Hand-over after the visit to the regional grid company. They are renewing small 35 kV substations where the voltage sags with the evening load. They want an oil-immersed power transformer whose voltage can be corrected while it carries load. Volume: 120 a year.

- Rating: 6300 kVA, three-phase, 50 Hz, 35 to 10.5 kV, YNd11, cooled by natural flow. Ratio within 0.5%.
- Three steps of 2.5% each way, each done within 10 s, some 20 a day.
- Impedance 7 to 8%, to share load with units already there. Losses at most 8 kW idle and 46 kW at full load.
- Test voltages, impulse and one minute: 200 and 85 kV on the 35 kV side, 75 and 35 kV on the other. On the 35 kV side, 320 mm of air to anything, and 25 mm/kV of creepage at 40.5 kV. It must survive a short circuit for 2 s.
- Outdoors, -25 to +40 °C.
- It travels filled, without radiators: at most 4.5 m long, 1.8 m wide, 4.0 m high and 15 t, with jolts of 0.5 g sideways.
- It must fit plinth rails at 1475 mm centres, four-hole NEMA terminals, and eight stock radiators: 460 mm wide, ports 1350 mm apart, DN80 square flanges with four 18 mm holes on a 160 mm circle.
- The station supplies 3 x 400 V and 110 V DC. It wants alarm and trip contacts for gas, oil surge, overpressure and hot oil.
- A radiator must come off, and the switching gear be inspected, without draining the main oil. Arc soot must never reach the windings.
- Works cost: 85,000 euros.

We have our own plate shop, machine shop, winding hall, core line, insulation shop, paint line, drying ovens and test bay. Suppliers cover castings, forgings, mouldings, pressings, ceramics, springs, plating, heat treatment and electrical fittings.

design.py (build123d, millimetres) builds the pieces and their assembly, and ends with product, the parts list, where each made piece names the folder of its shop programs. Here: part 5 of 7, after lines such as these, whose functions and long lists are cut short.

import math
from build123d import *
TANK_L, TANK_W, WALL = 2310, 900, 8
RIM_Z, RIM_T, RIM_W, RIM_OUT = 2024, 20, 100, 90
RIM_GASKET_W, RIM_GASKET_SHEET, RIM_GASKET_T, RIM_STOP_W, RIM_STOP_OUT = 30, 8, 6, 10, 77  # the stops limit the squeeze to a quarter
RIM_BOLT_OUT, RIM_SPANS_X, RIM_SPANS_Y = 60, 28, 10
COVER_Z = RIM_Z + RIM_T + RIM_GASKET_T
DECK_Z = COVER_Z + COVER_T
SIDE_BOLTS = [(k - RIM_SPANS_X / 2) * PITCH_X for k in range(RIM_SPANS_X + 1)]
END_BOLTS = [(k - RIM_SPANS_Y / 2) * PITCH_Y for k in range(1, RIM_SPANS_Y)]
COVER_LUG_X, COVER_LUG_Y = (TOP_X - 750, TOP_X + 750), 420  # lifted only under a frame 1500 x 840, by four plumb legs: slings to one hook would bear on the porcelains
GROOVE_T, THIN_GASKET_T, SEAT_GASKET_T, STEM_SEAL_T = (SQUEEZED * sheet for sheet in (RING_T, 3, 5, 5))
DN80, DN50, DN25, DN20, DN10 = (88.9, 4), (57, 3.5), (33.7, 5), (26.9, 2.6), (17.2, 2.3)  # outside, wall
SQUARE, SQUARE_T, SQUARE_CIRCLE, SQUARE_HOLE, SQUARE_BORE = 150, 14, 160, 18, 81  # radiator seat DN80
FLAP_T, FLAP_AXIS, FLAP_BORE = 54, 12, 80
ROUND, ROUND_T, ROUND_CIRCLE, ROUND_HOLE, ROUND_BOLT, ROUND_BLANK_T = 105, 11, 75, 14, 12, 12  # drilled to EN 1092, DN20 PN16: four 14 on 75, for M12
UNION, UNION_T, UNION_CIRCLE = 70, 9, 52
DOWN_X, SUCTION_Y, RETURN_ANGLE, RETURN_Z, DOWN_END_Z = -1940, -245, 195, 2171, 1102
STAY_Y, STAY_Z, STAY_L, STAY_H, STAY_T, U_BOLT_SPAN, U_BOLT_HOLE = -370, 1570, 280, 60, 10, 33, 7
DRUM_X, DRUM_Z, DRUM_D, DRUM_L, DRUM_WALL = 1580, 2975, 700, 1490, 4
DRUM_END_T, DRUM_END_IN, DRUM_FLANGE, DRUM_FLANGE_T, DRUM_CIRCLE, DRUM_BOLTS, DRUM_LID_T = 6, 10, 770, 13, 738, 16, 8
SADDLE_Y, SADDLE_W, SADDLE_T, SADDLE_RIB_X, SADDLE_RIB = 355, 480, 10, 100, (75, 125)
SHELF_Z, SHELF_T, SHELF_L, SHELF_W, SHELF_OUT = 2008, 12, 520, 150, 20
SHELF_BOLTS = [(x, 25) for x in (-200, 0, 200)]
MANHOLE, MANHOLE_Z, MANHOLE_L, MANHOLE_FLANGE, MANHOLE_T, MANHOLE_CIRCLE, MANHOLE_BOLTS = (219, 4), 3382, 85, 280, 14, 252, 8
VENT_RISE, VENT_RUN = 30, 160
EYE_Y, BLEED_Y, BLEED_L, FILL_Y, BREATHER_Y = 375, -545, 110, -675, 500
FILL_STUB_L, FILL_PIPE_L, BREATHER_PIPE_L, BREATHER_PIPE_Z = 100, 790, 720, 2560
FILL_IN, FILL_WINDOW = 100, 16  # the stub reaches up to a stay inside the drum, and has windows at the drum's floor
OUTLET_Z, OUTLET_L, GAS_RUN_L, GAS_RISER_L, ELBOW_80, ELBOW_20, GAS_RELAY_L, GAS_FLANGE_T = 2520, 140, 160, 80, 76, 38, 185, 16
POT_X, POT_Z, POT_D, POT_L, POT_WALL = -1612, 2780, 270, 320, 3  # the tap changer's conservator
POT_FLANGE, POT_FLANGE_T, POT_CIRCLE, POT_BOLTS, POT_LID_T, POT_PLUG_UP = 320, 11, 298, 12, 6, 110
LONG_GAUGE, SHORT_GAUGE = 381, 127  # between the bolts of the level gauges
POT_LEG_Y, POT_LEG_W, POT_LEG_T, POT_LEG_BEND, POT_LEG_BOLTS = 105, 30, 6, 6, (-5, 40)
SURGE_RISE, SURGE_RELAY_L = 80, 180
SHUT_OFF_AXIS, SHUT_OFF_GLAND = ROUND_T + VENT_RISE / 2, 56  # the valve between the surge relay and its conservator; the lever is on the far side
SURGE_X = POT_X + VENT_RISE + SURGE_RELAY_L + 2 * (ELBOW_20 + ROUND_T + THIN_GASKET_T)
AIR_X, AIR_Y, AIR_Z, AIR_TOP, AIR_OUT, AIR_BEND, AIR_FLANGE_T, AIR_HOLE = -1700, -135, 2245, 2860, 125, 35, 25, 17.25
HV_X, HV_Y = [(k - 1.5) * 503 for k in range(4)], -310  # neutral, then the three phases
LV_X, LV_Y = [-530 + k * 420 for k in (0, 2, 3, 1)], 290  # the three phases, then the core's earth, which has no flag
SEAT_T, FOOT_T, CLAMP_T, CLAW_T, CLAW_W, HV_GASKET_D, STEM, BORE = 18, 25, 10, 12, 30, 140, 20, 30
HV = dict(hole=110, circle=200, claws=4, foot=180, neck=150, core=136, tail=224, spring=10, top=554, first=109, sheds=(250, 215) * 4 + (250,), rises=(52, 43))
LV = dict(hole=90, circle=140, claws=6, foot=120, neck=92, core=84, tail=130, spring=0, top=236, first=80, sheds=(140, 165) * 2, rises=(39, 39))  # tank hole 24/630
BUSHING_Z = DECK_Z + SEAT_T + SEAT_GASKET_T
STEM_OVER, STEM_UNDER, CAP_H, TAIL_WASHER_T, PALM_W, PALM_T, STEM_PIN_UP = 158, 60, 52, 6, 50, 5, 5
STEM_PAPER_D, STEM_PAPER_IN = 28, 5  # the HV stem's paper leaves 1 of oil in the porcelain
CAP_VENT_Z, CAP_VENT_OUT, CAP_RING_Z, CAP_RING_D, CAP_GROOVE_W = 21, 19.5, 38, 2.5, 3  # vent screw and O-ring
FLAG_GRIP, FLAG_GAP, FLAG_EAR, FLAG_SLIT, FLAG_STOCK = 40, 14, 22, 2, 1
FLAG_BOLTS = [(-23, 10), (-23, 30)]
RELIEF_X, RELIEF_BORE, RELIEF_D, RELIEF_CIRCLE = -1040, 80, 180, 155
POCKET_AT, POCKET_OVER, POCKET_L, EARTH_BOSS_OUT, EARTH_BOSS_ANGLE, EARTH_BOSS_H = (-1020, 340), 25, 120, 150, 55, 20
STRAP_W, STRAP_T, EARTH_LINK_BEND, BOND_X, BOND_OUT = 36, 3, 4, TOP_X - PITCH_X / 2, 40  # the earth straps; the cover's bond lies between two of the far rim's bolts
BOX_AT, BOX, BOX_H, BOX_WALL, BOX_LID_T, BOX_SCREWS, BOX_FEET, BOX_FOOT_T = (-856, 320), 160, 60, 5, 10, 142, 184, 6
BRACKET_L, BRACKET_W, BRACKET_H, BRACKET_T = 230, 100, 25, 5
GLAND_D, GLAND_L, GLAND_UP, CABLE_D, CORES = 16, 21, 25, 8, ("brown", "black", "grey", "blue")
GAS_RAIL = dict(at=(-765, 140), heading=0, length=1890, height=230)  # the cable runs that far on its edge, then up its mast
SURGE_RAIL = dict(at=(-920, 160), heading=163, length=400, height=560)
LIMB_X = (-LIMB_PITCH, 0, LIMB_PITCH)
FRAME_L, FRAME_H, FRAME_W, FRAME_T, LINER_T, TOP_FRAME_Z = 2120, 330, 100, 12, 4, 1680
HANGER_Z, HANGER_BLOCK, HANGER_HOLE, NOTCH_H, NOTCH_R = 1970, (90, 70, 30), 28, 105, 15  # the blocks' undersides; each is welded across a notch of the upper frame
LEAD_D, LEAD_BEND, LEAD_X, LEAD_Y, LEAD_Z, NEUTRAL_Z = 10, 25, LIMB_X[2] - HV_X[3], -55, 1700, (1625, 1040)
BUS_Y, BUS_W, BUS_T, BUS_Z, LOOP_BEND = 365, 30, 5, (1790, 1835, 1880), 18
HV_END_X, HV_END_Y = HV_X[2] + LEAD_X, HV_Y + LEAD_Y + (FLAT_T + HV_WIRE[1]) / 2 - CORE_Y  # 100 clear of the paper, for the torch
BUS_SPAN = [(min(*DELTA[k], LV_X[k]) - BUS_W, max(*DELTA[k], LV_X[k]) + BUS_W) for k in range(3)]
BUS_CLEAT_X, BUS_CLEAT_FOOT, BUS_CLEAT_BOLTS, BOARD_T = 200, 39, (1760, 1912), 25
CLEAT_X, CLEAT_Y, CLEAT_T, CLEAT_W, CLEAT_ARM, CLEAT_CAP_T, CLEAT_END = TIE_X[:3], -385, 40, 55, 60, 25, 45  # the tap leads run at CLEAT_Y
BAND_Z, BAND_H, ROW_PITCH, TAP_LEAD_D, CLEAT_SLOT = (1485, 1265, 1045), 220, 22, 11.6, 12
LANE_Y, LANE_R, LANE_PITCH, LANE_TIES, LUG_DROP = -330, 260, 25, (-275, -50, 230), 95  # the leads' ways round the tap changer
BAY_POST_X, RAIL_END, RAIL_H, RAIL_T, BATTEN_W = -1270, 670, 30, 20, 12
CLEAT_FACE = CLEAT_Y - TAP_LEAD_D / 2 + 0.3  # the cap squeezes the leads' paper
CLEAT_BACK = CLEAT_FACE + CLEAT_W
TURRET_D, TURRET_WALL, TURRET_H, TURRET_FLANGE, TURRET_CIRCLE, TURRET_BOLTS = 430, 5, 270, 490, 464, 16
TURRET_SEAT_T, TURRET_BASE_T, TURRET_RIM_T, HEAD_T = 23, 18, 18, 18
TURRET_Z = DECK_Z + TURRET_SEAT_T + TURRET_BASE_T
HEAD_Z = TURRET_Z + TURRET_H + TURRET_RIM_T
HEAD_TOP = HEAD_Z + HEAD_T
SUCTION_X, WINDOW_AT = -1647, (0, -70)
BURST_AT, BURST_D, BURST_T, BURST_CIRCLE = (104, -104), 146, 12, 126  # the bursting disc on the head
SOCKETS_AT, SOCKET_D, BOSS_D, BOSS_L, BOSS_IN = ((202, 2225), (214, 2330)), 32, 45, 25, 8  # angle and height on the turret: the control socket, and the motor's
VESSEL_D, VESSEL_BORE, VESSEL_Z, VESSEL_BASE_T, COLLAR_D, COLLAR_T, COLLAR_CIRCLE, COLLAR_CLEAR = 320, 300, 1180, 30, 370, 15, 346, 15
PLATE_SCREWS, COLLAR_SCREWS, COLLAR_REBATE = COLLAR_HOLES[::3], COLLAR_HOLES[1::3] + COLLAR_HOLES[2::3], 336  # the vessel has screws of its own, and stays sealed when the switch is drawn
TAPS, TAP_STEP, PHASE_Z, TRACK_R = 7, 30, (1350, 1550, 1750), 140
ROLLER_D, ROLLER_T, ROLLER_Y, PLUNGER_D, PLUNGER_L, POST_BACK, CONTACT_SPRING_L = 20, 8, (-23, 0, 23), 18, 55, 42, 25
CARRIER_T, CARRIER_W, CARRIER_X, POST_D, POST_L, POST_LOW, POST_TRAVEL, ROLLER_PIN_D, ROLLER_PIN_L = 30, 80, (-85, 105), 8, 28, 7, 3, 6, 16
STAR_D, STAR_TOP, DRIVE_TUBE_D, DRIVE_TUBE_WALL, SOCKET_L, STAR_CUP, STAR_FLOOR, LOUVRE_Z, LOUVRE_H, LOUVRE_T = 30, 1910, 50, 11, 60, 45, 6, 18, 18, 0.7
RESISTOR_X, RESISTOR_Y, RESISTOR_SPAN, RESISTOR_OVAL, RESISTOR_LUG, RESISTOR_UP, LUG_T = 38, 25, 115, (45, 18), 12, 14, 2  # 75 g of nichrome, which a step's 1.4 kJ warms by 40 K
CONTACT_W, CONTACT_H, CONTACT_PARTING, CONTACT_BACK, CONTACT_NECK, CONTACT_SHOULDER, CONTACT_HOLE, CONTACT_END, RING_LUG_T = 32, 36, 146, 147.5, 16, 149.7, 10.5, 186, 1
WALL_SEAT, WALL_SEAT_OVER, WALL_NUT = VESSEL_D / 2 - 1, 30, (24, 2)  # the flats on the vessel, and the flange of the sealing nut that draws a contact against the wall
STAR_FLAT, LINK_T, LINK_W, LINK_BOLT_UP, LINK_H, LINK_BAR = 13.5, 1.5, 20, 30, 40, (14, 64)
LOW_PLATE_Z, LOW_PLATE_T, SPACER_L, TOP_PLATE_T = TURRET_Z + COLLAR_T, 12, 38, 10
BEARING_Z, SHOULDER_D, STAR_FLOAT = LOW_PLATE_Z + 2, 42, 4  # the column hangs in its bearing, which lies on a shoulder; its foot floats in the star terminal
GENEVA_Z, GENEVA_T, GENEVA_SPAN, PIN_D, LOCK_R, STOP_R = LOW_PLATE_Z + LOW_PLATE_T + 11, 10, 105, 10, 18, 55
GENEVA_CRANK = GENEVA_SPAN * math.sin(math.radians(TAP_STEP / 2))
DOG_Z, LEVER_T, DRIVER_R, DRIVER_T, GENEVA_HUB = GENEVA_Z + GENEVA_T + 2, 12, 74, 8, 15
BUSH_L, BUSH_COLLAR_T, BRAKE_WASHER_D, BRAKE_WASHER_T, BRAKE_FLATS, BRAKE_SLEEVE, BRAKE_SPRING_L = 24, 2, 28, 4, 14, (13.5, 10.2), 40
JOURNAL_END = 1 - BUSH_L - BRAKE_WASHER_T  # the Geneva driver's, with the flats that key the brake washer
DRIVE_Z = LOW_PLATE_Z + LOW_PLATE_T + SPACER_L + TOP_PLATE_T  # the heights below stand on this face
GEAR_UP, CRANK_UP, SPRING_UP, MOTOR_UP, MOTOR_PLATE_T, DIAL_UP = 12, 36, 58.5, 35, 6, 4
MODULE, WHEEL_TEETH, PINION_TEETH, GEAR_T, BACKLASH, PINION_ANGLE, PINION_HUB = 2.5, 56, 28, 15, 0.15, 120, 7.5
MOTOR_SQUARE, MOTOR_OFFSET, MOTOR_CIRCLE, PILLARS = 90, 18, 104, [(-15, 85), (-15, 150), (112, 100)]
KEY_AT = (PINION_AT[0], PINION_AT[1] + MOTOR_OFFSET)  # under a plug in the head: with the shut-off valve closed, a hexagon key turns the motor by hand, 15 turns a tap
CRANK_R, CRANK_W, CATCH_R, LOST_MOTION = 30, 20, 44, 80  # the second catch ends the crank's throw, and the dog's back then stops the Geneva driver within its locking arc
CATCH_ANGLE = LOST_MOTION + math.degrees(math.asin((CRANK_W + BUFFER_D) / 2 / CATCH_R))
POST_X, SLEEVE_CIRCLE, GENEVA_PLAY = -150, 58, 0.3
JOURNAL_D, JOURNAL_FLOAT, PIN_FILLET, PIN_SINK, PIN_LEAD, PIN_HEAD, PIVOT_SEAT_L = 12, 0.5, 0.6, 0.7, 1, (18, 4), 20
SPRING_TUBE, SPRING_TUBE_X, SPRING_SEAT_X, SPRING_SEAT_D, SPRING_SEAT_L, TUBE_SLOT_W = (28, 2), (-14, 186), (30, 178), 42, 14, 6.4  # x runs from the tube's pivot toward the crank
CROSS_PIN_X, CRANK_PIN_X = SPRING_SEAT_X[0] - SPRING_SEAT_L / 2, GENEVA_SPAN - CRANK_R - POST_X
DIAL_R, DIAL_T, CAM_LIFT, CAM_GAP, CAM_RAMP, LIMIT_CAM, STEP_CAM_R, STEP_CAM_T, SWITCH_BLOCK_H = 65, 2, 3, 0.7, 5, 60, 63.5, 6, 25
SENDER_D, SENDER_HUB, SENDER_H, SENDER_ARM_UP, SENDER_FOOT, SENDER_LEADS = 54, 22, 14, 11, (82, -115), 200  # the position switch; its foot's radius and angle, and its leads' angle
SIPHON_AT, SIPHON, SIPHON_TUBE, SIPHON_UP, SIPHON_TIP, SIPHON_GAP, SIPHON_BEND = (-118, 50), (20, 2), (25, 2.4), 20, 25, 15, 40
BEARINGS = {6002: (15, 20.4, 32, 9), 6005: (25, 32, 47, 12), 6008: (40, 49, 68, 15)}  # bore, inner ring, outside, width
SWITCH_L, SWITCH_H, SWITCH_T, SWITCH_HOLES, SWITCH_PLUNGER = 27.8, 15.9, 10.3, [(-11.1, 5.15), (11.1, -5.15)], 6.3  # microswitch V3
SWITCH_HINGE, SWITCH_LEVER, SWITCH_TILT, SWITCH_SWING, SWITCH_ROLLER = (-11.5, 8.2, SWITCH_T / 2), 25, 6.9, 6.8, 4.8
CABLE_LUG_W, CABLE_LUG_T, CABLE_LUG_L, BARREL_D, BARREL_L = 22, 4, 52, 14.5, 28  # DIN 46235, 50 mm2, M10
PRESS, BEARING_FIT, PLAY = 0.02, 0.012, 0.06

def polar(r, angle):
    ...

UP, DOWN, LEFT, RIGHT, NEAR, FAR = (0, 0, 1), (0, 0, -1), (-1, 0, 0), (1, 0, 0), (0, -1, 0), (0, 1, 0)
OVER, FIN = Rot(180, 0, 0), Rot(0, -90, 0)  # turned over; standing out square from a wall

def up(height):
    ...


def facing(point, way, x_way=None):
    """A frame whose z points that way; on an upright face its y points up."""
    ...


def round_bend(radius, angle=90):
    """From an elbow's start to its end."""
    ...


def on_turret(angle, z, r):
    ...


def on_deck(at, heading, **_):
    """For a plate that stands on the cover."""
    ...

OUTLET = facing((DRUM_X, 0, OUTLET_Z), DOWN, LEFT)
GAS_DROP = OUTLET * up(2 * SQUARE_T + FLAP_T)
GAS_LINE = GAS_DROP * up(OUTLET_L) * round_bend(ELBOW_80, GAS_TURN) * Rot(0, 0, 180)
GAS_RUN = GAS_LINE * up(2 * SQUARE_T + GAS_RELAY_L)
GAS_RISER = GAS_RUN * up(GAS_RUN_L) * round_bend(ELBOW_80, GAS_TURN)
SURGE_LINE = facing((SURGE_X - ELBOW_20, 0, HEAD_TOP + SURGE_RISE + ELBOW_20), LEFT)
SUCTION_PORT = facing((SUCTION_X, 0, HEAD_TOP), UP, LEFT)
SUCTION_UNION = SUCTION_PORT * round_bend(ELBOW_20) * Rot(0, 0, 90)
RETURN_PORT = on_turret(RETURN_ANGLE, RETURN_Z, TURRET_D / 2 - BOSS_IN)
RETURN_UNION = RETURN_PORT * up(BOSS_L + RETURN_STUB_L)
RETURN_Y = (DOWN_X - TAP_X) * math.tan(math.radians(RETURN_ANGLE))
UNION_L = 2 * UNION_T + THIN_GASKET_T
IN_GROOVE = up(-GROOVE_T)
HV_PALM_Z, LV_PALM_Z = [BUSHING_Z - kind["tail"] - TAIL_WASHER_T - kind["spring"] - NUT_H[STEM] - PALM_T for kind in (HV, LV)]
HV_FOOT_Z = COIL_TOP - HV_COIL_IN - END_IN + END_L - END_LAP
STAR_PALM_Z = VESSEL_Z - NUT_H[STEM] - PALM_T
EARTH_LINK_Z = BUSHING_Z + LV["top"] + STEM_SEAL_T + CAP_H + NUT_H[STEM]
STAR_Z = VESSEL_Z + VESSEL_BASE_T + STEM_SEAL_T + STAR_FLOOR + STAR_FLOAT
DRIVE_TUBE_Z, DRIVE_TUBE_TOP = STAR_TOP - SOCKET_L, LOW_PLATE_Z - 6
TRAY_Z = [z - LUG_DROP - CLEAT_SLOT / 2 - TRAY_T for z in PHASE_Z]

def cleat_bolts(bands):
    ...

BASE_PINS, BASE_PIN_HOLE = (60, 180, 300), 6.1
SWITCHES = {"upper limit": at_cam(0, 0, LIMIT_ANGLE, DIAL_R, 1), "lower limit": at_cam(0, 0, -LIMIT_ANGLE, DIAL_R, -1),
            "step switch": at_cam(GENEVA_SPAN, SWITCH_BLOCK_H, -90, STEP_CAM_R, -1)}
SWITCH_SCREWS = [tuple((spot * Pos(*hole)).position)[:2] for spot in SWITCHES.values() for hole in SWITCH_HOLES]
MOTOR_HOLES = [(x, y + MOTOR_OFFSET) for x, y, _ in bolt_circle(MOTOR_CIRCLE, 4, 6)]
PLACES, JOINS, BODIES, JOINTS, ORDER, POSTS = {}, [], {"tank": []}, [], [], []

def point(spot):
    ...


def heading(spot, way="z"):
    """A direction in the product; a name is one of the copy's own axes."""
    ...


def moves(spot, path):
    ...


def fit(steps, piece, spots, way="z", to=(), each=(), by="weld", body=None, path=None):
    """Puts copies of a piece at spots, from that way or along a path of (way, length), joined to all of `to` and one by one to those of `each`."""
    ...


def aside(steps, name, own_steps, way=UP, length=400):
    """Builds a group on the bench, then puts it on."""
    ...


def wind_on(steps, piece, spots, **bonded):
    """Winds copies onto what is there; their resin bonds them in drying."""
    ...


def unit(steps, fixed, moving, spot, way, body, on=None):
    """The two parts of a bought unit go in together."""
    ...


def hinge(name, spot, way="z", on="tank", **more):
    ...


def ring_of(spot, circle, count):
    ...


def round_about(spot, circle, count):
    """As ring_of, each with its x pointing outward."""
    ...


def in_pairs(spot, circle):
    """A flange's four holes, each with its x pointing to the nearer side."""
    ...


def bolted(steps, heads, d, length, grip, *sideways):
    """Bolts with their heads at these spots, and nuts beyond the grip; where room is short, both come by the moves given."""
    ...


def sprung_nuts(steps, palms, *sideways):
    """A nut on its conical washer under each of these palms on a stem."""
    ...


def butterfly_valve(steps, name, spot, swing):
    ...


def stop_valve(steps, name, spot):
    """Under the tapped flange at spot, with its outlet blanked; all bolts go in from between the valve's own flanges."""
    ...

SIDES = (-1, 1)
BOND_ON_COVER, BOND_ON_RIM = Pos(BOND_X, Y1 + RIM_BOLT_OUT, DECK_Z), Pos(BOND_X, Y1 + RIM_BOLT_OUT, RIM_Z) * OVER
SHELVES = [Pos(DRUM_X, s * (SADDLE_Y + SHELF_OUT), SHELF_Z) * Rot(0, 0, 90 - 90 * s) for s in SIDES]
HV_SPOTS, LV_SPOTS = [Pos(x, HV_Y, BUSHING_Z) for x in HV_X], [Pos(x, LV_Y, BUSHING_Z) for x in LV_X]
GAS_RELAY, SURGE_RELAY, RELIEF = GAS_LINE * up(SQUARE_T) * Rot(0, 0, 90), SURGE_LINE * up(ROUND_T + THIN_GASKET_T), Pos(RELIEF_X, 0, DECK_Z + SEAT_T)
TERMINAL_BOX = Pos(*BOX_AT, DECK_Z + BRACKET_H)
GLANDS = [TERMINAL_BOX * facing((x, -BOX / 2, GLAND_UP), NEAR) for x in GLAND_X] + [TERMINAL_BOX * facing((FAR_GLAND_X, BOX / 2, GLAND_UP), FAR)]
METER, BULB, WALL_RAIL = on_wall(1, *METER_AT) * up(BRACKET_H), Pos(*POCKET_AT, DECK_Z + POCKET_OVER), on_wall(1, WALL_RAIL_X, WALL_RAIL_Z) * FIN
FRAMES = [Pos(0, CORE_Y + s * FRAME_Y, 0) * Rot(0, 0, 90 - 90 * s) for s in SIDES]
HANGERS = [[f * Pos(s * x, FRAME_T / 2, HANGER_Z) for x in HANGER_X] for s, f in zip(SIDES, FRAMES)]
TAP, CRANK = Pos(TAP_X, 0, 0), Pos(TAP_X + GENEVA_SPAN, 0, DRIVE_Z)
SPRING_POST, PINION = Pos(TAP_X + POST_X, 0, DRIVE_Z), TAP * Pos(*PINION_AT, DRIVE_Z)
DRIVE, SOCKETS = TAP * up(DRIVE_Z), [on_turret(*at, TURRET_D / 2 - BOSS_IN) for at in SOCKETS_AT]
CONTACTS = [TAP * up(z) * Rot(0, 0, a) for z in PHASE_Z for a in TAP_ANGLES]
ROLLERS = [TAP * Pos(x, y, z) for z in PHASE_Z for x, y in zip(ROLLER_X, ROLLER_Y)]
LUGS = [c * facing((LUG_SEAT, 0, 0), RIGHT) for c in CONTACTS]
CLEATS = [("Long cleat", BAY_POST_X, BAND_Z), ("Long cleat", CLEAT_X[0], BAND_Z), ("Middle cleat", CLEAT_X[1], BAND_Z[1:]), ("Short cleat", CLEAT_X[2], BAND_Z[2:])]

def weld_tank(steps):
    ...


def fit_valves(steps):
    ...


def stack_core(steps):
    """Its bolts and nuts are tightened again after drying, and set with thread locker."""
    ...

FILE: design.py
def fit_bushings(steps, kind, spots, flags, circle, claws, tail, spring, top, **_):
    fit(steps, kind + " gasket", [s * up(-SEAT_GASKET_T) for s in spots])
    fit(steps, kind + " porcelain", spots)
    if kind == "LV":
        for spot in (s * up(FOOT_T) * Rot(0, 0, a) for s in spots for a in (60, 240)):  # each half comes in under the sheds with its bolts
            name, = fit(half := [], "Clamp half", spot)
            fit(half, "Bolt M10x55", round_about(spot * up(CLAMP_T), circle, claws)[:claws // 2])
            steps += [{"group": name.lower(), "steps": half}, {"put": ["@" + name.lower()], "path": moves(spot, [(UP, 18), ("y", 90), (UP, 900)])}]
        stems = fit(steps, "LV stem", spots)
    else:
        clamps, stems = [c for s in spots for c in round_about(s * up(FOOT_T), circle, claws)], []
        fit(steps, "Bushing claw", clamps, path=[(UP, 26), ("x", 10), ("y", 130), (UP, 900)])
        fit(steps, "Bolt M10x55", [c * up(CLAW_T) for c in clamps], path=[(UP, 56), ("x", 40), (UP, 900)])
        for spot in spots:
            stems += fit(rod := [], "HV stem", spot)
            wind_on(rod, "Stem paper", spot * up(STEM_PIN_UP + STEM_PAPER_IN - tail), to=stems[-1:])
            aside(steps, stems[-1].lower(), rod, length=1400)
    side = math.copysign(1, spots[0].position.Y)
    fit(steps, "Dowel 6x40", [s * facing((0, -20 * side, STEM_PIN_UP - tail), (0, side, 0)) for s in spots], each=[stems], by="press", path=[("z", 400)])
    fit(steps, "Tail washer", [s * up(-tail) * OVER for s in spots])
    if spring:
        fit(steps, "Stem spring", [s * up(-tail - TAIL_WASHER_T) * OVER for s in spots])
    fit(steps, "Brass nut M20", [s * up(-tail - TAIL_WASHER_T - spring) * OVER for s in spots])
    fit(steps, "Cap gasket", [s * up(top) for s in spots])
    for spot in (s * up(top + STEM_SEAL_T) for s in spots):
        name, = fit(cap := [], "Bushing cap", spot)
        cap.append({"put": fit([], "Stem ring", spot * up(CAP_RING_Z)), "from": list(UP), "travel": 30})
        fit(cap, "Vent screw", spot * facing((0, CAP_VENT_OUT, CAP_VENT_Z), FAR))
        aside(steps, name.lower(), cap)
    fit(steps, "Brass nut M20", [s * up(top + STEM_SEAL_T + CAP_H) for s in spots])
    heads = [s * up(top + STEM_OVER - FLAG_GRIP) for s in spots[:flags]]
    fit(steps, "Terminal flag", heads, each=[[f"{kind} stem-{k + 1}" for k in range(flags)]], by="clamp")
    fit(steps, "Bolt M8x25", [h * facing((FLAG_EAR / 2, y, z), RIGHT) for h in heads for y, z in FLAG_BOLTS])


def dress_cover(steps):
    cover = fit(steps, "Cover", up(COVER_Z))
    fit(steps, "Cover lug", [facing((x, s * COVER_LUG_Y, DECK_Z), NEAR) for x in COVER_LUG_X for s in SIDES], UP, cover)
    fit(steps, "Hanger", [h * up(COVER_Z - HANGER_Z) * OVER for row in HANGERS for h in row], to=cover)
    for kind, spots in (("HV", HV_SPOTS), ("LV", LV_SPOTS)):
        fit(steps, kind + " seat", [s * up(DECK_Z - BUSHING_Z) for s in spots], to=cover)  # welded inside and out, so that no oil reaches the threads
    pocket, earth = Pos(*POCKET_AT, DECK_Z), Pos(LV_X[3], LV_Y, DECK_Z) * Rot(0, 0, EARTH_BOSS_ANGLE) * Pos(EARTH_BOSS_OUT, 0)
    for piece, spot in (("Turret seat", TAP * up(DECK_Z)), ("Relief seat", RELIEF * up(-SEAT_T)), ("Thermometer pocket", pocket), ("Earth boss", earth), ("Earth boss", BOND_ON_COVER),
                        ("Box bracket", TERMINAL_BOX * up(-BRACKET_H)), ("Long cable rail", on_deck(**GAS_RAIL)), ("Short cable rail", on_deck(**SURGE_RAIL))):
        fit(steps, piece, spot, UP, cover)
    run = fit(steps, "Gas riser", GAS_RISER, UP, cover)
    run = fit(steps, "Large elbow", GAS_RUN * up(GAS_RUN_L), UP, run)
    run = fit(steps, "Gas bellows", GAS_RUN, "-z", run)
    fit(steps, "Square flange", GAS_RUN * OVER, to=run)
    fit_bushings(steps, "HV", HV_SPOTS, 4, **HV)
    fit_bushings(steps, "LV", LV_SPOTS, 3, **LV)
    fit(steps, "Earth link", earth * Pos(-EARTH_BOSS_OUT, 0, EARTH_LINK_Z - DECK_Z))
    fit(steps, "Brass nut M20", Pos(LV_X[3], LV_Y, EARTH_LINK_Z + STRAP_T))
    fit(steps, "Bolt M10x20", earth * up(EARTH_BOSS_H + STRAP_T))
    fit(steps, "Port gasket", RELIEF * IN_GROOVE)
    fit(steps, "Relief valve", RELIEF)
    fit(steps, "Bolt M10x25", round_about(RELIEF * up(12), RELIEF_CIRCLE, 4), path=[(UP, 27), ("x", 40), (UP, 900)])
    fit(steps, "Thermometer bulb", BULB)


def build_column(steps):
    shaft = fit(steps, "Star shaft", TAP * up(STAR_Z), body="column")
    for k, z in enumerate(PHASE_Z):
        deck, rollers = TAP * up(z), ROLLERS[3 * k:3 * k + 3]
        fit(steps, "Contact carrier", deck, body="column")
        fit(steps, "Dowel 8x80", deck * facing((0, -CARRIER_W / 2, 0), FAR), to=shaft, by="press", body="column")
        fit(steps, "Contact spring", [r * facing((-PLUNGER_L - CONTACT_SPRING_L, 0, 0), RIGHT) for r in rollers], body="column")
        for n, (roller, post) in enumerate(zip(rollers, ("Transition post", "Contact post", "Transition post")), 3 * k + 1):
            plunger = fit(steps, "Contact plunger", roller, RIGHT, body=(body := f"plunger {n}"))
            POSTS.extend(fit(steps, post, roller * Pos(-POST_BACK, 0, -POST_LOW), to=plunger, by="press", body=body))
            fit(steps, "Contact roller", roller, RIGHT, body=body)  # it turns on its pin
            fit(steps, "Roller pin", roller * up(-ROLLER_PIN_L / 2), to=plunger, by="press", body=body)
        feet, back = ([deck * Pos(x, s * RESISTOR_Y, CARRIER_T / 2) for s in SIDES] for x in (RESISTOR_X, RESISTOR_X - RESISTOR_SPAN))
        fit(steps, "Transition resistor", [back[0] * Rot(0, 0, 180), feet[1]], body="column")
        fit(steps, "Star link", deck * up(CARRIER_T / 2), LEFT, body="column")
        fit(steps, "Contact screw M5x16", [f * up(LUG_T + RING_LUG_T) for f in feet] + [f * up(LUG_T + LINK_T) for f in back], body="column")
        fit(steps, "Contact screw M8x20", deck * facing((-STAR_FLAT - LINK_T - RING_LUG_T, 0, CARRIER_T / 2 + LINK_BOLT_UP), LEFT), body="column")
    fit(steps, "Drive tube", TAP * up(DRIVE_TUBE_Z), body="column")
    stub = fit(steps, "Column stub", TAP * up(BEARING_Z), body="column")
    fit(steps, "Dowel 8x50", [TAP * facing((0, -DRIVE_TUBE_D / 2, z - SOCKET_L / 2), FAR) for z in (STAR_TOP, DRIVE_TUBE_TOP)], each=[shaft + stub], by="press", body="column")


def bearing(steps, number, spot, way, inner, outer, shaft, housing):
    """inner and outer: the bodies of the rings; shaft and housing: what they are pressed on."""
    rings = unit(steps, f"Outer ring {number}", f"Inner ring {number}", spot, way, inner, outer)
    JOINS.extend([ring, seat, "press"] for ring, seat in zip(rings, (housing, shaft)) if seat)


def build_spring_drive(steps):
    fit(steps, "Drive plate", TAP * up(DRIVE_Z - TOP_PLATE_T))
    fit(steps, "Position dial", DRIVE * up(DIAL_UP), body="column")
    unit(steps, "Position switch case", "Position switch rotor", DRIVE, UP, "column")
    fit(steps, "Screw M5x20", DRIVE * Pos(*polar(*SENDER_FOOT), SENDER_ARM_UP))
    fit(steps, "Crank sleeve", CRANK)
    fit(steps, "Screw M5x16", ring_of(CRANK * up(6), SLEEVE_CIRCLE, 4))
    post = fit(steps, "Spring post", SPRING_POST)
    fit(steps, "Screw M8x25", SPRING_POST * up(-TOP_PLATE_T) * OVER)
    for z, way in ((-TOP_PLATE_T, DOWN), (CRANK_UP - 11, UP)):
        bearing(steps, 6002, CRANK * up(z), way, "crank", None, "Crank shaft-1", "Crank sleeve-1")
    wheel = fit(gear := [], "Drive wheel", CRANK * up(GEAR_UP), body="tap drive")  # lies on the press's table while its bearing and catches go in
    bearing(gear, 6008, CRANK * up(GEAR_UP), DOWN, None, "tap drive", "Crank sleeve-1", wheel[0])
    catches = [CRANK * Pos(*polar(-CATCH_R, s * CATCH_ANGLE), GEAR_UP) for s in SIDES]
    pins = fit(gear, "Dowel 10x35", catches, to=wheel, by="press", body="tap drive")
    fit(gear, "Catch buffer", [c * up(GEAR_T + STEP_CAM_T) for c in catches], each=[pins], by="glue", body="tap drive")
    aside(steps, "drive wheel", gear)  # pressed on by a tube that bears on the inner ring, through the cam's bore; the circlip goes in the same way
    fit(steps, "Circlip", CRANK * up(GEAR_UP + GEAR_T))
    shaft = fit(steps, "Crank shaft", CRANK, body="crank")
    fit(steps, "Crank dog", CRANK * up(DOG_Z - DRIVE_Z), DOWN, body="crank")
    crank = fit(steps, "Spring crank", CRANK * up(CRANK_UP) * Rot(0, 0, 180), body="crank")
    fit(steps, "Dowel 6x28", [CRANK * facing((0, -14, z + LEVER_T / 2), FAR) for z in (DOG_Z - DRIVE_Z, CRANK_UP)], to=shaft, by="press", body="crank")
    strut, pivot = [], SPRING_POST * up(SPRING_UP)
    along = lambda x: pivot * facing((x, 0, 0), RIGHT, DOWN)
    tube = fit(strut, "Spring tube", pivot, body="spring tube")
    fit(strut, "Tube cap", along(SPRING_SEAT_X[1]), to=tube, by="solder", body="spring tube")  # silver-brazed by torch
    fit(strut, "Drive spring", along(SPRING_SEAT_X[0]), LEFT, body="spring tube")
    rod = fit(strut, "Pull rod", along(CROSS_PIN_X), LEFT, body="pull rod")
    collar = fit(strut, "Spring collar", along(SPRING_SEAT_X[0] - SPRING_SEAT_L), LEFT, body="pull rod")
    fit(strut, "Dowel 6x40", pivot * facing((CROSS_PIN_X, -20, 0), FAR), to=rod + collar, by="press", body="pull rod")
    fit(strut, "Rod head", pivot * Pos(CRANK_PIN_X, 0), RIGHT, body="pull rod")
    aside(steps, "spring strut", strut)
    fit(steps, "Crank pin", CRANK * Pos(-CRANK_R, 0, CRANK_UP), to=crank, by="press", body="crank")
    fit(steps, "Pivot pin", pivot * up(-SPRING_TUBE[0] / 2 - JOURNAL_FLOAT - PIVOT_SEAT_L), to=post, by="press")


def build_tap_changer(steps):
    """All its screws are set with thread locker, but those on conical washers."""
    base = fit(steps, "Turret base", TAP * up(TURRET_Z - TURRET_BASE_T))
    shell = fit(steps, "Turret shell", TAP * up(TURRET_Z), to=base)
    fit(steps, "Turret rim", TAP * up(TURRET_Z + TURRET_H), to=shell)
    fit(steps, "Socket boss", SOCKETS, to=shell)
    stub = fit(steps, "Return stub", RETURN_PORT * up(BOSS_L), to=fit(steps, "Boss", RETURN_PORT, to=shell))
    fit(steps, "Union seat", RETURN_UNION, to=stub)
    fit(steps, "Vent screw", on_turret(90, TURRET_Z - TURRET_BASE_T / 2, TURRET_FLANGE / 2))
    fit(steps, "Vessel gasket", TAP * up(TURRET_Z) * IN_GROOVE)
    vessel = fit(steps, "Oil vessel", TAP * up(VESSEL_Z))
    fit(steps, "Collar screw M6x25", [TAP * Pos(x, y, LOW_PLATE_Z) for x, y in COLLAR_SCREWS])
    fit(steps, "Fixed contact", CONTACTS, path=[("-x", 50), (DOWN, 650)])
    fit(steps, "Sealing nut M10", [c * facing((WALL_SEAT, 0, 0), RIGHT) for c in CONTACTS])  # they keep the two oils apart
    floor = fit(steps, "Vessel base", TAP * up(VESSEL_Z), DOWN, vessel, by="glue")
    fit(steps, "Dowel 6x28", [on_turret(a, VESSEL_Z + VESSEL_BASE_T / 2, VESSEL_D / 2 - 28.5) for a in BASE_PINS], to=floor, by="glue")
    fit(steps, "Stem seal", TAP * up(VESSEL_Z + VESSEL_BASE_T))
    fit(steps, "Star terminal", TAP * up(VESSEL_Z + VESSEL_BASE_T + STEM_SEAL_T))
    fit(steps, "Contact band", TAP * up(STAR_Z - STAR_FLOAT - STAR_FLOOR + LOUVRE_Z), path=[(UP, 1400)])
    fit(steps, "Brass nut M20", TAP * up(VESSEL_Z) * OVER)
    build_column(column := [])
    aside(steps, "column", column, length=1300)
    plate_top, geneva = LOW_PLATE_Z + LOW_PLATE_T, []
    low = fit(geneva, "Bearing plate", TAP * up(LOW_PLATE_Z))
    bearing(geneva, 6005, TAP * up(BEARING_Z), UP, "column", None, "Column stub-1", low[0])
    fit(geneva, "Driver bush", CRANK * up(plate_top - DRIVE_Z), to=low, by="press")
    fit(geneva, "Dowel 10x35", TAP * Pos(-STOP_R, 0, LOW_PLATE_Z), to=low, by="press")  # end stop
    collar = CRANK * up(plate_top + BUSH_COLLAR_T - DRIVE_Z)
    driver, brake = fit(geneva, "Geneva driver", collar, body="geneva driver"), collar * OVER * up(BUSH_L)
    fit(geneva, "Dowel 10x35", collar * Pos(GENEVA_CRANK, 0), to=driver, by="press", body="geneva driver")
    for piece, drop in (("Brake washer", 0), ("Brake sleeve", -JOURNAL_END - BUSH_L), ("Brake spring", BRAKE_WASHER_T), ("Brake bolt", BRAKE_WASHER_T + BRAKE_SPRING_L)):
        fit(geneva, piece, brake * up(drop), body="geneva driver")
    aside(steps, "bearing plate", geneva)
    fit(steps, "Column sleeve", TAP * up(BEARING_Z + BEARINGS[6005][3]), body="column")
    fit(steps, "Geneva wheel", TAP * up(GENEVA_Z), body="column")
    fit(steps, "Dowel 6x40", TAP * facing((0, -20, DOG_Z + LEVER_T / 2), FAR), to=["Column stub-1"], by="press", body="column", path=[(FAR, 45), (UP, 300)])
    screws = [TAP * Pos(x, y, plate_top) for x, y in PLATE_SCREWS]
    fit(steps, "Plate spacer", screws)
    build_spring_drive(drive := [])
    aside(steps, "spring drive", drive)
    fit(steps, "Screw M6x85", [s * up(SPACER_L + TOP_PLATE_T) for s in screws])
    fit(steps, "Nut M10", DRIVE * up(DIAL_UP + DIAL_T + SENDER_H), body="column", path=[(UP, 9.3), (NEAR, 60), (UP, 300)])
    motor, face = [], PINION * up(MOTOR_UP + MOTOR_PLATE_T)
    fit(motor, "Motor plate", TAP * up(DRIVE_Z + MOTOR_UP))
    unit(motor, "Tap motor case", "Tap motor shaft", face, UP, "tap motor")
    fit(motor, "Screw M6x16", [PINION * Pos(x, y, MOTOR_UP) * OVER for x, y in MOTOR_HOLES])
    fit(motor, "Motor pinion", PINION * up(GEAR_UP), DOWN, body="tap motor")
    fit(motor, "Set screw M4x8", PINION * facing((PRESS / 2 - 14, 0, GEAR_UP + GEAR_T + PINION_HUB / 2), LEFT), body="tap motor")
    fit(steps, "Motor pillar", [TAP * Pos(x, y, DRIVE_Z) for x, y in PILLARS])
    aside(steps, "motor", motor)
    fit(steps, "Screw M6x50", [TAP * Pos(x, y, DRIVE_Z + MOTOR_UP + MOTOR_PLATE_T) for x, y in PILLARS])
    first, second = map(Vector, SWITCH_SCREWS[4:])
    fit(steps, "Switch block", DRIVE * facing((first + second) / 2, UP, second - first))
    for name, spot in SWITCHES.items():
        unit(steps, "Switch body", "Switch lever", DRIVE * spot, UP, name)
        hinge(name, DRIVE * spot * Pos(*SWITCH_HINGE), "-z", range=[0, SWITCH_SWING])
    fit(steps, "Screw M3x16", [DRIVE * Pos(x, y, SWITCH_T) for x, y in SWITCH_SCREWS[:4]])
    fit(steps, "Screw M3x40", [DRIVE * Pos(x, y, SWITCH_BLOCK_H + SWITCH_T) for x, y in SWITCH_SCREWS[4:]])
    siphon = fit(steps, "Siphon tube", TAP * Pos(*SIPHON_AT, VESSEL_Z + VESSEL_BASE_T + SIPHON_GAP), to=["Drive plate-1"], by="glue", path=[(UP, 1300)])
    fit(steps, "Siphon funnel", DRIVE * Pos(*SIPHON_AT), to=siphon, by="glue")
    for piece, spot in zip(("Control socket", "Motor socket"), SOCKETS):
        fit(steps, piece, spot * up(BOSS_L))


def close_turret(steps):
    head, pot = [], []
    lid = fit(head, "Head cover", TAP * up(HEAD_Z))
    fit(head, "Union seat", SUCTION_UNION, to=fit(head, "Small elbow", SUCTION_PORT, to=lid))
    fit(head, "Siphon bend", TAP * up(HEAD_Z), DOWN, lid)
    riser = facing((SURGE_X, 0, HEAD_TOP), UP, LEFT)
    run = fit(head, "Small elbow", riser * up(SURGE_RISE), to=fit(head, "Long nipple", riser, to=lid))
    fit(head, "Round flange", SURGE_LINE, to=run)
    fit(head, "Sight glass", TAP * Pos(*WINDOW_AT, HEAD_TOP))
    burst = TAP * Pos(*BURST_AT, HEAD_TOP)
    fit(head, "Bursting disc", burst, path=[(UP, 10), (NEAR, 300)])
    fit(head, "Bolt M8x20", ring_of(burst * up(BURST_T), BURST_CIRCLE, 4))
    fit(head, "Oil plug", TAP * Pos(*KEY_AT, HEAD_TOP))
    fit(steps, "Turret gasket", TAP * up(HEAD_Z) * IN_GROOVE)
    aside(steps, "head", head)
    bolts = round_about(TAP * up(HEAD_TOP), TURRET_CIRCLE, TURRET_BOLTS)
    fit(steps, "Bolt M10x50", bolts)
    fit(steps, "Nut M10", [b * up(-HEAD_T - TURRET_RIM_T) * OVER for b in bolts], path=[(DOWN, 14), ("x", 40), (UP, 700)])
    centre = Pos(POT_X, 0, POT_Z)
    near, far = centre * facing((0, -POT_L / 2, 0), NEAR), centre * facing((0, POT_L / 2 - DRUM_END_T, 0), FAR)
    shell = fit(pot, "Small conservator shell", centre)
    fit(pot, "Small conservator end", far, to=shell)
    air = fit(pot, "Air pipe", Pos(AIR_X, AIR_Y, AIR_Z), DOWN, shell)
    mouth = facing((AIR_X, AIR_Y - AIR_OUT, AIR_Z), NEAR)
    fit(pot, "Air flange", mouth, to=air)
    flange = fit(pot, "Small conservator flange", near, to=shell)
    fit(pot, "Lifting eye", centre * facing((0, 40 - POT_L / 2, POT_D / 2), RIGHT), UP, shell)
    filler = centre * Pos(0, POT_LEG_Y, POT_D / 2 - BOSS_IN)
    fit(pot, "Boss", filler, to=shell)
    fit(pot, "Small conservator leg", [centre * Pos(0, s * POT_LEG_Y) for s in SIDES], DOWN, shell)
    outlet = SURGE_LINE * up(2 * ROUND_T + 2 * THIN_GASKET_T + SURGE_RELAY_L)
    bend = outlet * up(VENT_RISE) * Rot(0, 0, 90)
    run = fit(pot, "Small elbow", bend, DOWN, fit(pot, "Long nipple", bend * round_bend(ELBOW_20), DOWN, shell))
    valve = unit(pot, "Shut-off body", "Shut-off disc", outlet * up(-ROUND_T), RIGHT, "shut-off valve")
    JOINS.append([valve[0], *run, "weld"])
    hinge("shut-off valve", outlet * up(SHUT_OFF_AXIS - ROUND_T), "x", range=[0, 90], holds_by=valve)
    fit(pot, "Short level gauge", far * up(DRUM_END_T))
    fit(pot, "Nut M12", ring_of(far * OVER, SHORT_GAUGE, 2), path=[(NEAR, 500)])
    fit(pot, "Small conservator gasket", near * up(POT_FLANGE_T) * IN_GROOVE)
    door, vent = [], near * Pos(0, POT_PLUG_UP, POT_FLANGE_T + POT_LID_T)
    fit(door, "Boss", vent, to=fit(door, "Small conservator lid", near * up(POT_FLANGE_T)))
    fit(door, "Oil plug", vent * up(BOSS_L))
    aside(pot, "small conservator lid", door, NEAR)
    fit(pot, "Bolt M8x16", ring_of(near * up(POT_FLANGE_T + POT_LID_T), POT_CIRCLE, POT_BOLTS))
    fit(pot, "Filler breather", filler * up(BOSS_L))
    fit(pot, "Oil plug", mouth * up(AIR_FLANGE_T))
    aside(steps, "small conservator", pot)
    for s in SIDES:
        fit(steps, "Bolt M8x16", [Pos(POT_X + x, s * POT_LEG_Y, HEAD_TOP + POT_LEG_T) for x in POT_LEG_BOLTS], path=[(UP, 30), ((0, s, 0), 700)])
    fit(steps, "Round gasket", [SURGE_LINE * up(ROUND_T), outlet * OVER * up(ROUND_T)], NEAR)
    fit(steps, "Surge relay", SURGE_RELAY, path=[(FAR, 130), (RIGHT, 200), (UP, 700)])
    fit(steps, "Bolt M12x30", ring_of(SURGE_LINE * OVER, ROUND_CIRCLE, 4) + ring_of(outlet, ROUND_CIRCLE, 4))


def build_lead_frame(steps):
    top, *rest = (facing((0, CLEAT_BACK + RAIL_T, z), NEAR) for z in cleat_bolts(BAND_Z))
    fit(steps, "Short rail", top, path=[(LEFT, 800)])
    rails = fit(steps, "Long rail", rest, path=[(RIGHT, 2400)])
    fit(steps, "Lead batten", [facing((x, 0, 0), RIGHT) for x in LIMB_X[:2]], NEAR, rails, by="glue")
    fit(steps, "Bay post", facing((BAY_POST_X, 0, 0), RIGHT), NEAR, [f"Lead tray-{k + 1}" for k in range(3)], by="glue")
    fit(steps, "Bar cleat", [facing((s * BUS_CLEAT_X, 0, 0), RIGHT) for s in SIDES], FAR)
    fit(steps, "Fibre bolt M10x50", [FRAMES[1] * facing((s * BUS_CLEAT_X, FRAME_T + BUS_CLEAT_FOOT, z), FAR) for s in SIDES for z in BUS_CLEAT_BOLTS])


def connect_leads(steps):
    tails = [Pos(x, HV_Y, HV_PALM_Z) for x in HV_X] + [TAP * up(STAR_PALM_Z)]
    palms = fit(steps, "Lead palm", tails, path=[(DOWN, 40), (NEAR, 600)])
    sprung_nuts(steps, tails, (NEAR, 600))
    fit(steps, "Neutral lead", TAP * Pos(LEAD_X, LEAD_Y, STAR_PALM_Z), NEAR, [palms[0], palms[4]], by="solder")  # these leads and bars are brazed by torch
    for k, (lead, turn) in enumerate((("Outer HV lead", 0), ("Middle HV lead", 0), ("Outer HV lead", 180))):
        fit(steps, lead, Pos(LIMB_X[k] + HV_END_X, HV_Y + LEAD_Y, HV_FOOT_Z) * Rot(0, 0, turn), NEAR, [palms[k + 1], f"HV winding-{k + 1}"], by="solder")
    for k, phase in reversed(list(enumerate("ABC"))):
        tail = Pos(LV_X[k], LV_Y, LV_PALM_Z)
        fit(steps, "LV link " + phase, tail, path=[(DOWN, 40), (FAR, 400)])
        sprung_nuts(steps, [tail], (RIGHT, 55), (FAR, 400))
    tail = Pos(LV_X[3], LV_Y, LV_PALM_Z + PALM_T - 1)
    fit(steps, "Core earth strap", tail, FAR)
    steps[-1] = {"put": ["Core earth strap-1"], "in_place": "threaded"}
    fit(steps, "Brass nut M20", tail * OVER, path=[(DOWN, 40), (RIGHT, 60), (FAR, 400)])
    for k, phase in enumerate("ABC"):
        fit(steps, "LV bar " + phase, Pos(sum(BUS_SPAN[k]) / 2, BUS_Y, BUS_Z[k]), to=[f"LV link {phase}-1", f"LV riser {phase}-1", f"LV riser {phase}-2"], by="solder", path=[(RIGHT, 2200)])
    for lug in LUGS:
        y = (lug * up(45)).position.Y
        round_vessel = [("z", 45), (NEAR if y < -1 else FAR, LANE_R - abs(y)), (LEFT, 700)]
        fit(steps, "Cable lug", lug, path=round_vessel)
        fit(steps, "Contact nut M10", lug * up(CABLE_LUG_T), path=round_vessel)
    for cap, x, bands in CLEATS:
        fit(steps, cap, facing((x, CLEAT_FACE, BAND_Z[-1]), NEAR, UP))
        fit(steps, "Fibre bolt M10x100", [facing((x, CLEAT_FACE - CLEAT_CAP_T, z), NEAR) for z in cleat_bolts(bands)])

def mount_conservator(steps):
    drum, centre = [], Pos(DRUM_X, 0, DRUM_Z)
    near, far = centre * facing((0, DRUM_END_IN + DRUM_END_T - DRUM_L / 2, 0), NEAR), centre * facing((0, DRUM_L / 2, 0), FAR)
    shell = fit(drum, "Conservator shell", centre)
    end = fit(closure := [], "Conservator end", near, to=shell)
    fit(closure, "Fill stay", centre * Pos(0, FILL_Y, FILL_IN - DRUM_D / 2 - WALL), FAR, end)
    aside(drum, "conservator end", closure, NEAR)
    fit(drum, "Conservator grip", near * Pos(0, 65 - DRUM_D / 2, DRUM_END_T), to=end)
    fit(drum, "Conservator flange", far, to=shell)
    for shelf in SHELVES:
        foot = shelf * facing((0, -SHELF_OUT, 2 * SHELF_T), FAR)
        saddle = fit(drum, "Saddle", foot, DOWN, shell)
        ribs = fit(drum, "Saddle rib", [foot * Pos(s * SADDLE_RIB_X, 0, SADDLE_T / 2) * FIN for s in SIDES], DOWN, saddle)
        fit(drum, "Saddle plate", shelf * up(SHELF_T), DOWN, saddle + ribs)
    fit(drum, "Lifting eye", [centre * facing((0, s * EYE_Y, DRUM_D / 2), RIGHT) for s in SIDES], UP, shell)
    bleed, manhole = centre * Pos(0, BLEED_Y, DRUM_D / 2 - 5), Pos(DRUM_X, 0, MANHOLE_Z)
    fit(drum, "Bleed stub", bleed, to=shell)
    fit(drum, "Manhole flange", manhole, to=fit(drum, "Manhole neck", manhole * up(-MANHOLE_L), to=shell))
    fit(drum, "Square flange", OUTLET, to=fit(drum, "Outlet pipe", OUTLET * up(-OUTLET_L), to=shell))
    fill = facing((DRUM_X, FILL_Y, DRUM_Z - DRUM_D / 2 + 5 - FILL_STUB_L), DOWN, RIGHT)
    fit(drum, "Round flange", fill, to=fit(drum, "Fill stub", fill * up(-FILL_STUB_L - FILL_IN), to=shell))
    air = facing((DRUM_X, BREATHER_Y, BREATHER_PIPE_Z), DOWN, RIGHT)
    fit(drum, "Union flange", air, to=fit(drum, "Breather pipe", air * up(-BREATHER_PIPE_L), to=shell))
    fit(drum, "Oil plug", bleed * up(BLEED_L))
    hatch, top = [], facing((DRUM_X, 0, MANHOLE_Z + MANHOLE_T + DRUM_LID_T), UP, NEAR)
    run = fit(hatch, "Short nipple", top, to=fit(hatch, "Manhole lid", manhole * up(MANHOLE_T)))
    vent = top * up(VENT_RISE) * round_bend(ELBOW_20)
    run = fit(hatch, "Vent pipe", vent, to=fit(hatch, "Small elbow", top * up(VENT_RISE), to=run))
    fit(hatch, "Vent flange", vent * up(VENT_RUN), to=run)
    fit(hatch, "Oil plug", vent * up(VENT_RUN + SQUARE_T))
    fit(drum, "Manhole gasket", manhole * up(MANHOLE_T) * IN_GROOVE)
    aside(drum, "manhole lid", hatch)
    fit(drum, "Bolt M10x20", ring_of(top, MANHOLE_CIRCLE, MANHOLE_BOLTS))
    lid, face = [], far * up(DRUM_FLANGE_T)
    fit(lid, "Conservator lid", face)
    fit(lid, "Long level gauge", face * up(DRUM_LID_T))
    fit(lid, "Nut M12", ring_of(face * OVER, LONG_GAUGE, 2))
    fit(drum, "Conservator gasket", face * IN_GROOVE)
    aside(drum, "conservator lid", lid, FAR)
    fit(drum, "Bolt M10x20", ring_of(face * up(DRUM_LID_T), DRUM_CIRCLE, DRUM_BOLTS))
    aside(steps, "conservator", drum)
    feet = [shelf * Pos(x, y, 2 * SHELF_T) for shelf in SHELVES for x, y in SHELF_BOLTS]
    fit(steps, "Bolt M16x50", feet, path=[(UP, 55), ("y", 500)])
    fit(steps, "Nut M16", [f * up(-2 * SHELF_T) * OVER for f in feet])
    drop = []
    run = fit(drop, "Outlet pipe", GAS_DROP, to=fit(drop, "Square flange", GAS_DROP * OVER))
    fit(drop, "Square flange", GAS_LINE, to=fit(drop, "Large elbow", GAS_DROP * up(OUTLET_L), to=run))
    butterfly_valve(steps, "conservator valve", OUTLET * up(SQUARE_T), (-90, 0))
    aside(steps, "relay bend", drop, RIGHT)
    bolted(steps, ring_of(GAS_DROP, SQUARE_CIRCLE, 4), 16, 110, 2 * SQUARE_T + FLAP_T)
    fit(relay := [], "Gas relay", GAS_RELAY)
    fit(relay, "Port gasket", [flange * up(SQUARE_T) * OVER * IN_GROOVE for flange in (GAS_LINE, GAS_RUN * OVER)])
    aside(steps, "gas relay", relay, NEAR, 200)
    fit(steps, "Bolt M16x30", ring_of(GAS_LINE * OVER, SQUARE_CIRCLE, 4))
    fit(steps, "Bolt M16x30", in_pairs(GAS_RUN * Rot(0, 0, 90), SQUARE_CIRCLE), path=[("z", 40), ("x", 900)])
    fit(steps, "Union gasket", air * up(UNION_T))
    fit(steps, "Breather", air * up(UNION_T + THIN_GASKET_T), path=[(DOWN, 20), (FAR, 500)])
    fit(steps, "Bolt M8x20", in_pairs(air * OVER, UNION_CIRCLE), path=[("z", 30), ("x", 50), (FAR, 100), (DOWN, 50), (FAR, 500)])
    down, start = [], fill * up(2 * ROUND_T + THIN_GASKET_T)
    tube = fit(down, "Fill pipe", start)
    fit(down, "Tapped flange", start * OVER, to=tube)
    fit(down, "Tapped flange", start * up(FILL_PIPE_L), to=tube)
    fit(steps, "Round gasket", fill * up(ROUND_T))
    aside(steps, "fill pipe", down, DOWN)
    fit(steps, "Bolt M12x25", ring_of(fill * OVER, ROUND_CIRCLE, 4))
    stop_valve(steps, "fill valve", start * up(FILL_PIPE_L))


def hang_service_pipes(steps):
    for name, union, y, x_way in (("Return", RETURN_UNION, RETURN_Y, LEFT), ("Suction", SUCTION_UNION, SUCTION_Y, RIGHT)):
        spool, foot = [], facing((DOWN_X, y, DOWN_END_Z), DOWN, x_way)
        tube = fit(spool, name + " pipe", Pos(DOWN_X, y, DOWN_END_Z))
        fit(spool, "Union flange", union * up(UNION_L) * OVER, to=tube)
        fit(spool, "Tapped flange", foot, to=tube)
        fit(steps, "Union gasket", union * up(UNION_T))
        aside(steps, name.lower() + " pipe", spool, LEFT)
        fit(steps, "Bolt M8x20", in_pairs(union * up(UNION_L), UNION_CIRCLE), path=[("z", 25), ("x", 600)])
        clip = facing((DOWN_X, y, STAY_Z), RIGHT)
        fit(steps, "U bolt", clip, LEFT)
        fit(steps, "Nut M6", [clip * Pos(s * U_BOLT_SPAN / 2, 0, DN20[0] / 2 + STAY_T) for s in SIDES], path=[(RIGHT, 20), (UP, 60), (NEAR, 800)])
        stop_valve(steps, name.lower() + " valve", foot)


def fit_terminal_box(steps):
    fit(steps, "Thermometer", METER)
    fit(steps, "Screw M5x12", [METER * Pos(s * BOX_FEET / 2, 0, BOX_FOOT_T) for s in SIDES])
    fit(box := [], "Terminal box", TERMINAL_BOX)
    fit(box, "Cable gland", GLANDS)
    aside(steps, "terminal box", box)
    fit(steps, "Screw M5x12", [TERMINAL_BOX * Pos(s * BOX_FEET / 2, 0, BOX_FOOT_T) for s in SIDES])
    fit(steps, "Oil plug", TERMINAL_BOX * facing((0, BOX / 2, GLAND_UP), FAR))  # gives way to the gland of the substation's cable
    fit(steps, "Terminal box lid", TERMINAL_BOX * up(BOX_H))


def assemble(steps):
    edges = weld_tank(steps)
    fit_valves(steps)
    seals = [e * Pos(0, RIM_GASKET_W / 2, RIM_T + RIM_GASKET_T / 2) for e in edges]
    fit(steps, "End gasket", seals[2:], to=fit(steps, "Side gasket", seals[:2]), by="glue")
    stack_core(active := [])
    dress_cover(cover := [])
    build_tap_changer(switch := [])
    fit(cover, "Turret gasket", TAP * up(DECK_Z + TURRET_SEAT_T) * IN_GROOVE)
    aside(cover, "tap changer", switch, length=1100)
    fit(cover, "Bolt M10x30", round_about(TAP * up(TURRET_Z), TURRET_CIRCLE, TURRET_BOLTS), path=[(UP, 30.5), ("x", 35), ("-y", 20), (UP, 900)])
    fit(cover, "Lead tray", [TAP * up(z) for z in TRAY_Z], RIGHT, ["Oil vessel-1"], by="glue")
    fit(cover, "Nut M24", [h * up(HANGER_BLOCK[2]) for row in HANGERS for h in row], path=[(DOWN, 400)])  # set until soles and cover stand as far apart as this tank's floor and gasket stops
    aside(active, "cover", cover)
    fit(active, "Nut M24", [h * OVER for row in HANGERS for h in row], path=[(DOWN, 32), ("-y", 600)])
    build_lead_frame(active)
    connect_leads(active)
    aside(steps, "active part", active, length=2000)  # dried, then lowered into the tank hanging from its cover, under the lifting frame
    rim = [edge * Pos(along, RIM_BOLT_OUT, DECK_Z - RIM_Z) * Rot(0, 0, 90) for edge, row in zip(edges, (SIDE_BOLTS, SIDE_BOLTS, END_BOLTS, END_BOLTS)) for along in row]
    bolted(steps, rim, 12, 60, DECK_Z - RIM_Z, ("x", 45), (DOWN, 13), ("x", 800))
    fit(steps, "Cover bond", BOND_ON_COVER * up(EARTH_BOSS_H), FAR)
    fit(steps, "Bolt M10x20", [b * up(EARTH_BOSS_H + STRAP_T) for b in (BOND_ON_COVER, BOND_ON_RIM)])
    close_turret(steps)
    hang_service_pipes(steps)
    mount_conservator(steps)
    fit_terminal_box(steps)


# ---------------------------------------------------------------- wiring
def wire_end(copy, by, spot, out, row=None, **more):
    return {"on": copy, "by": by, "at": point(spot), "out": heading(spot, out), **({"row": heading(spot, row)} if row else {}), **more}


def hold(how, copy, at, along):
    return {how: copy, "at": list(at), "along": list(along)}


def one_run(name, after, ends, way, lengths=()):
    """A harness along these points and holds, with the free lengths between the holds; without them it is bent by hand from end to end."""
    holds, free = {}, iter(lengths)
    via = ["a", next(free, 0)]
    for station in way:
        if isinstance(station, dict):
            holds[label := f"h{len(holds) + 1}"] = station
            via += [label, next(free, 0)]
        else:
            via.append(station)
    return {"name": name, "after": after, "ends": dict(zip("ab", ends)), "holds": holds, "runs": [{"via": [*via, "b"], "dressed": not lengths}]}


def single_lead(name, after, ends, way, size, amps, lengths=()):
    return {**one_run(name, after, ends, way, lengths), "wires": [[name, "a.1", "b.1", size, amps]]}
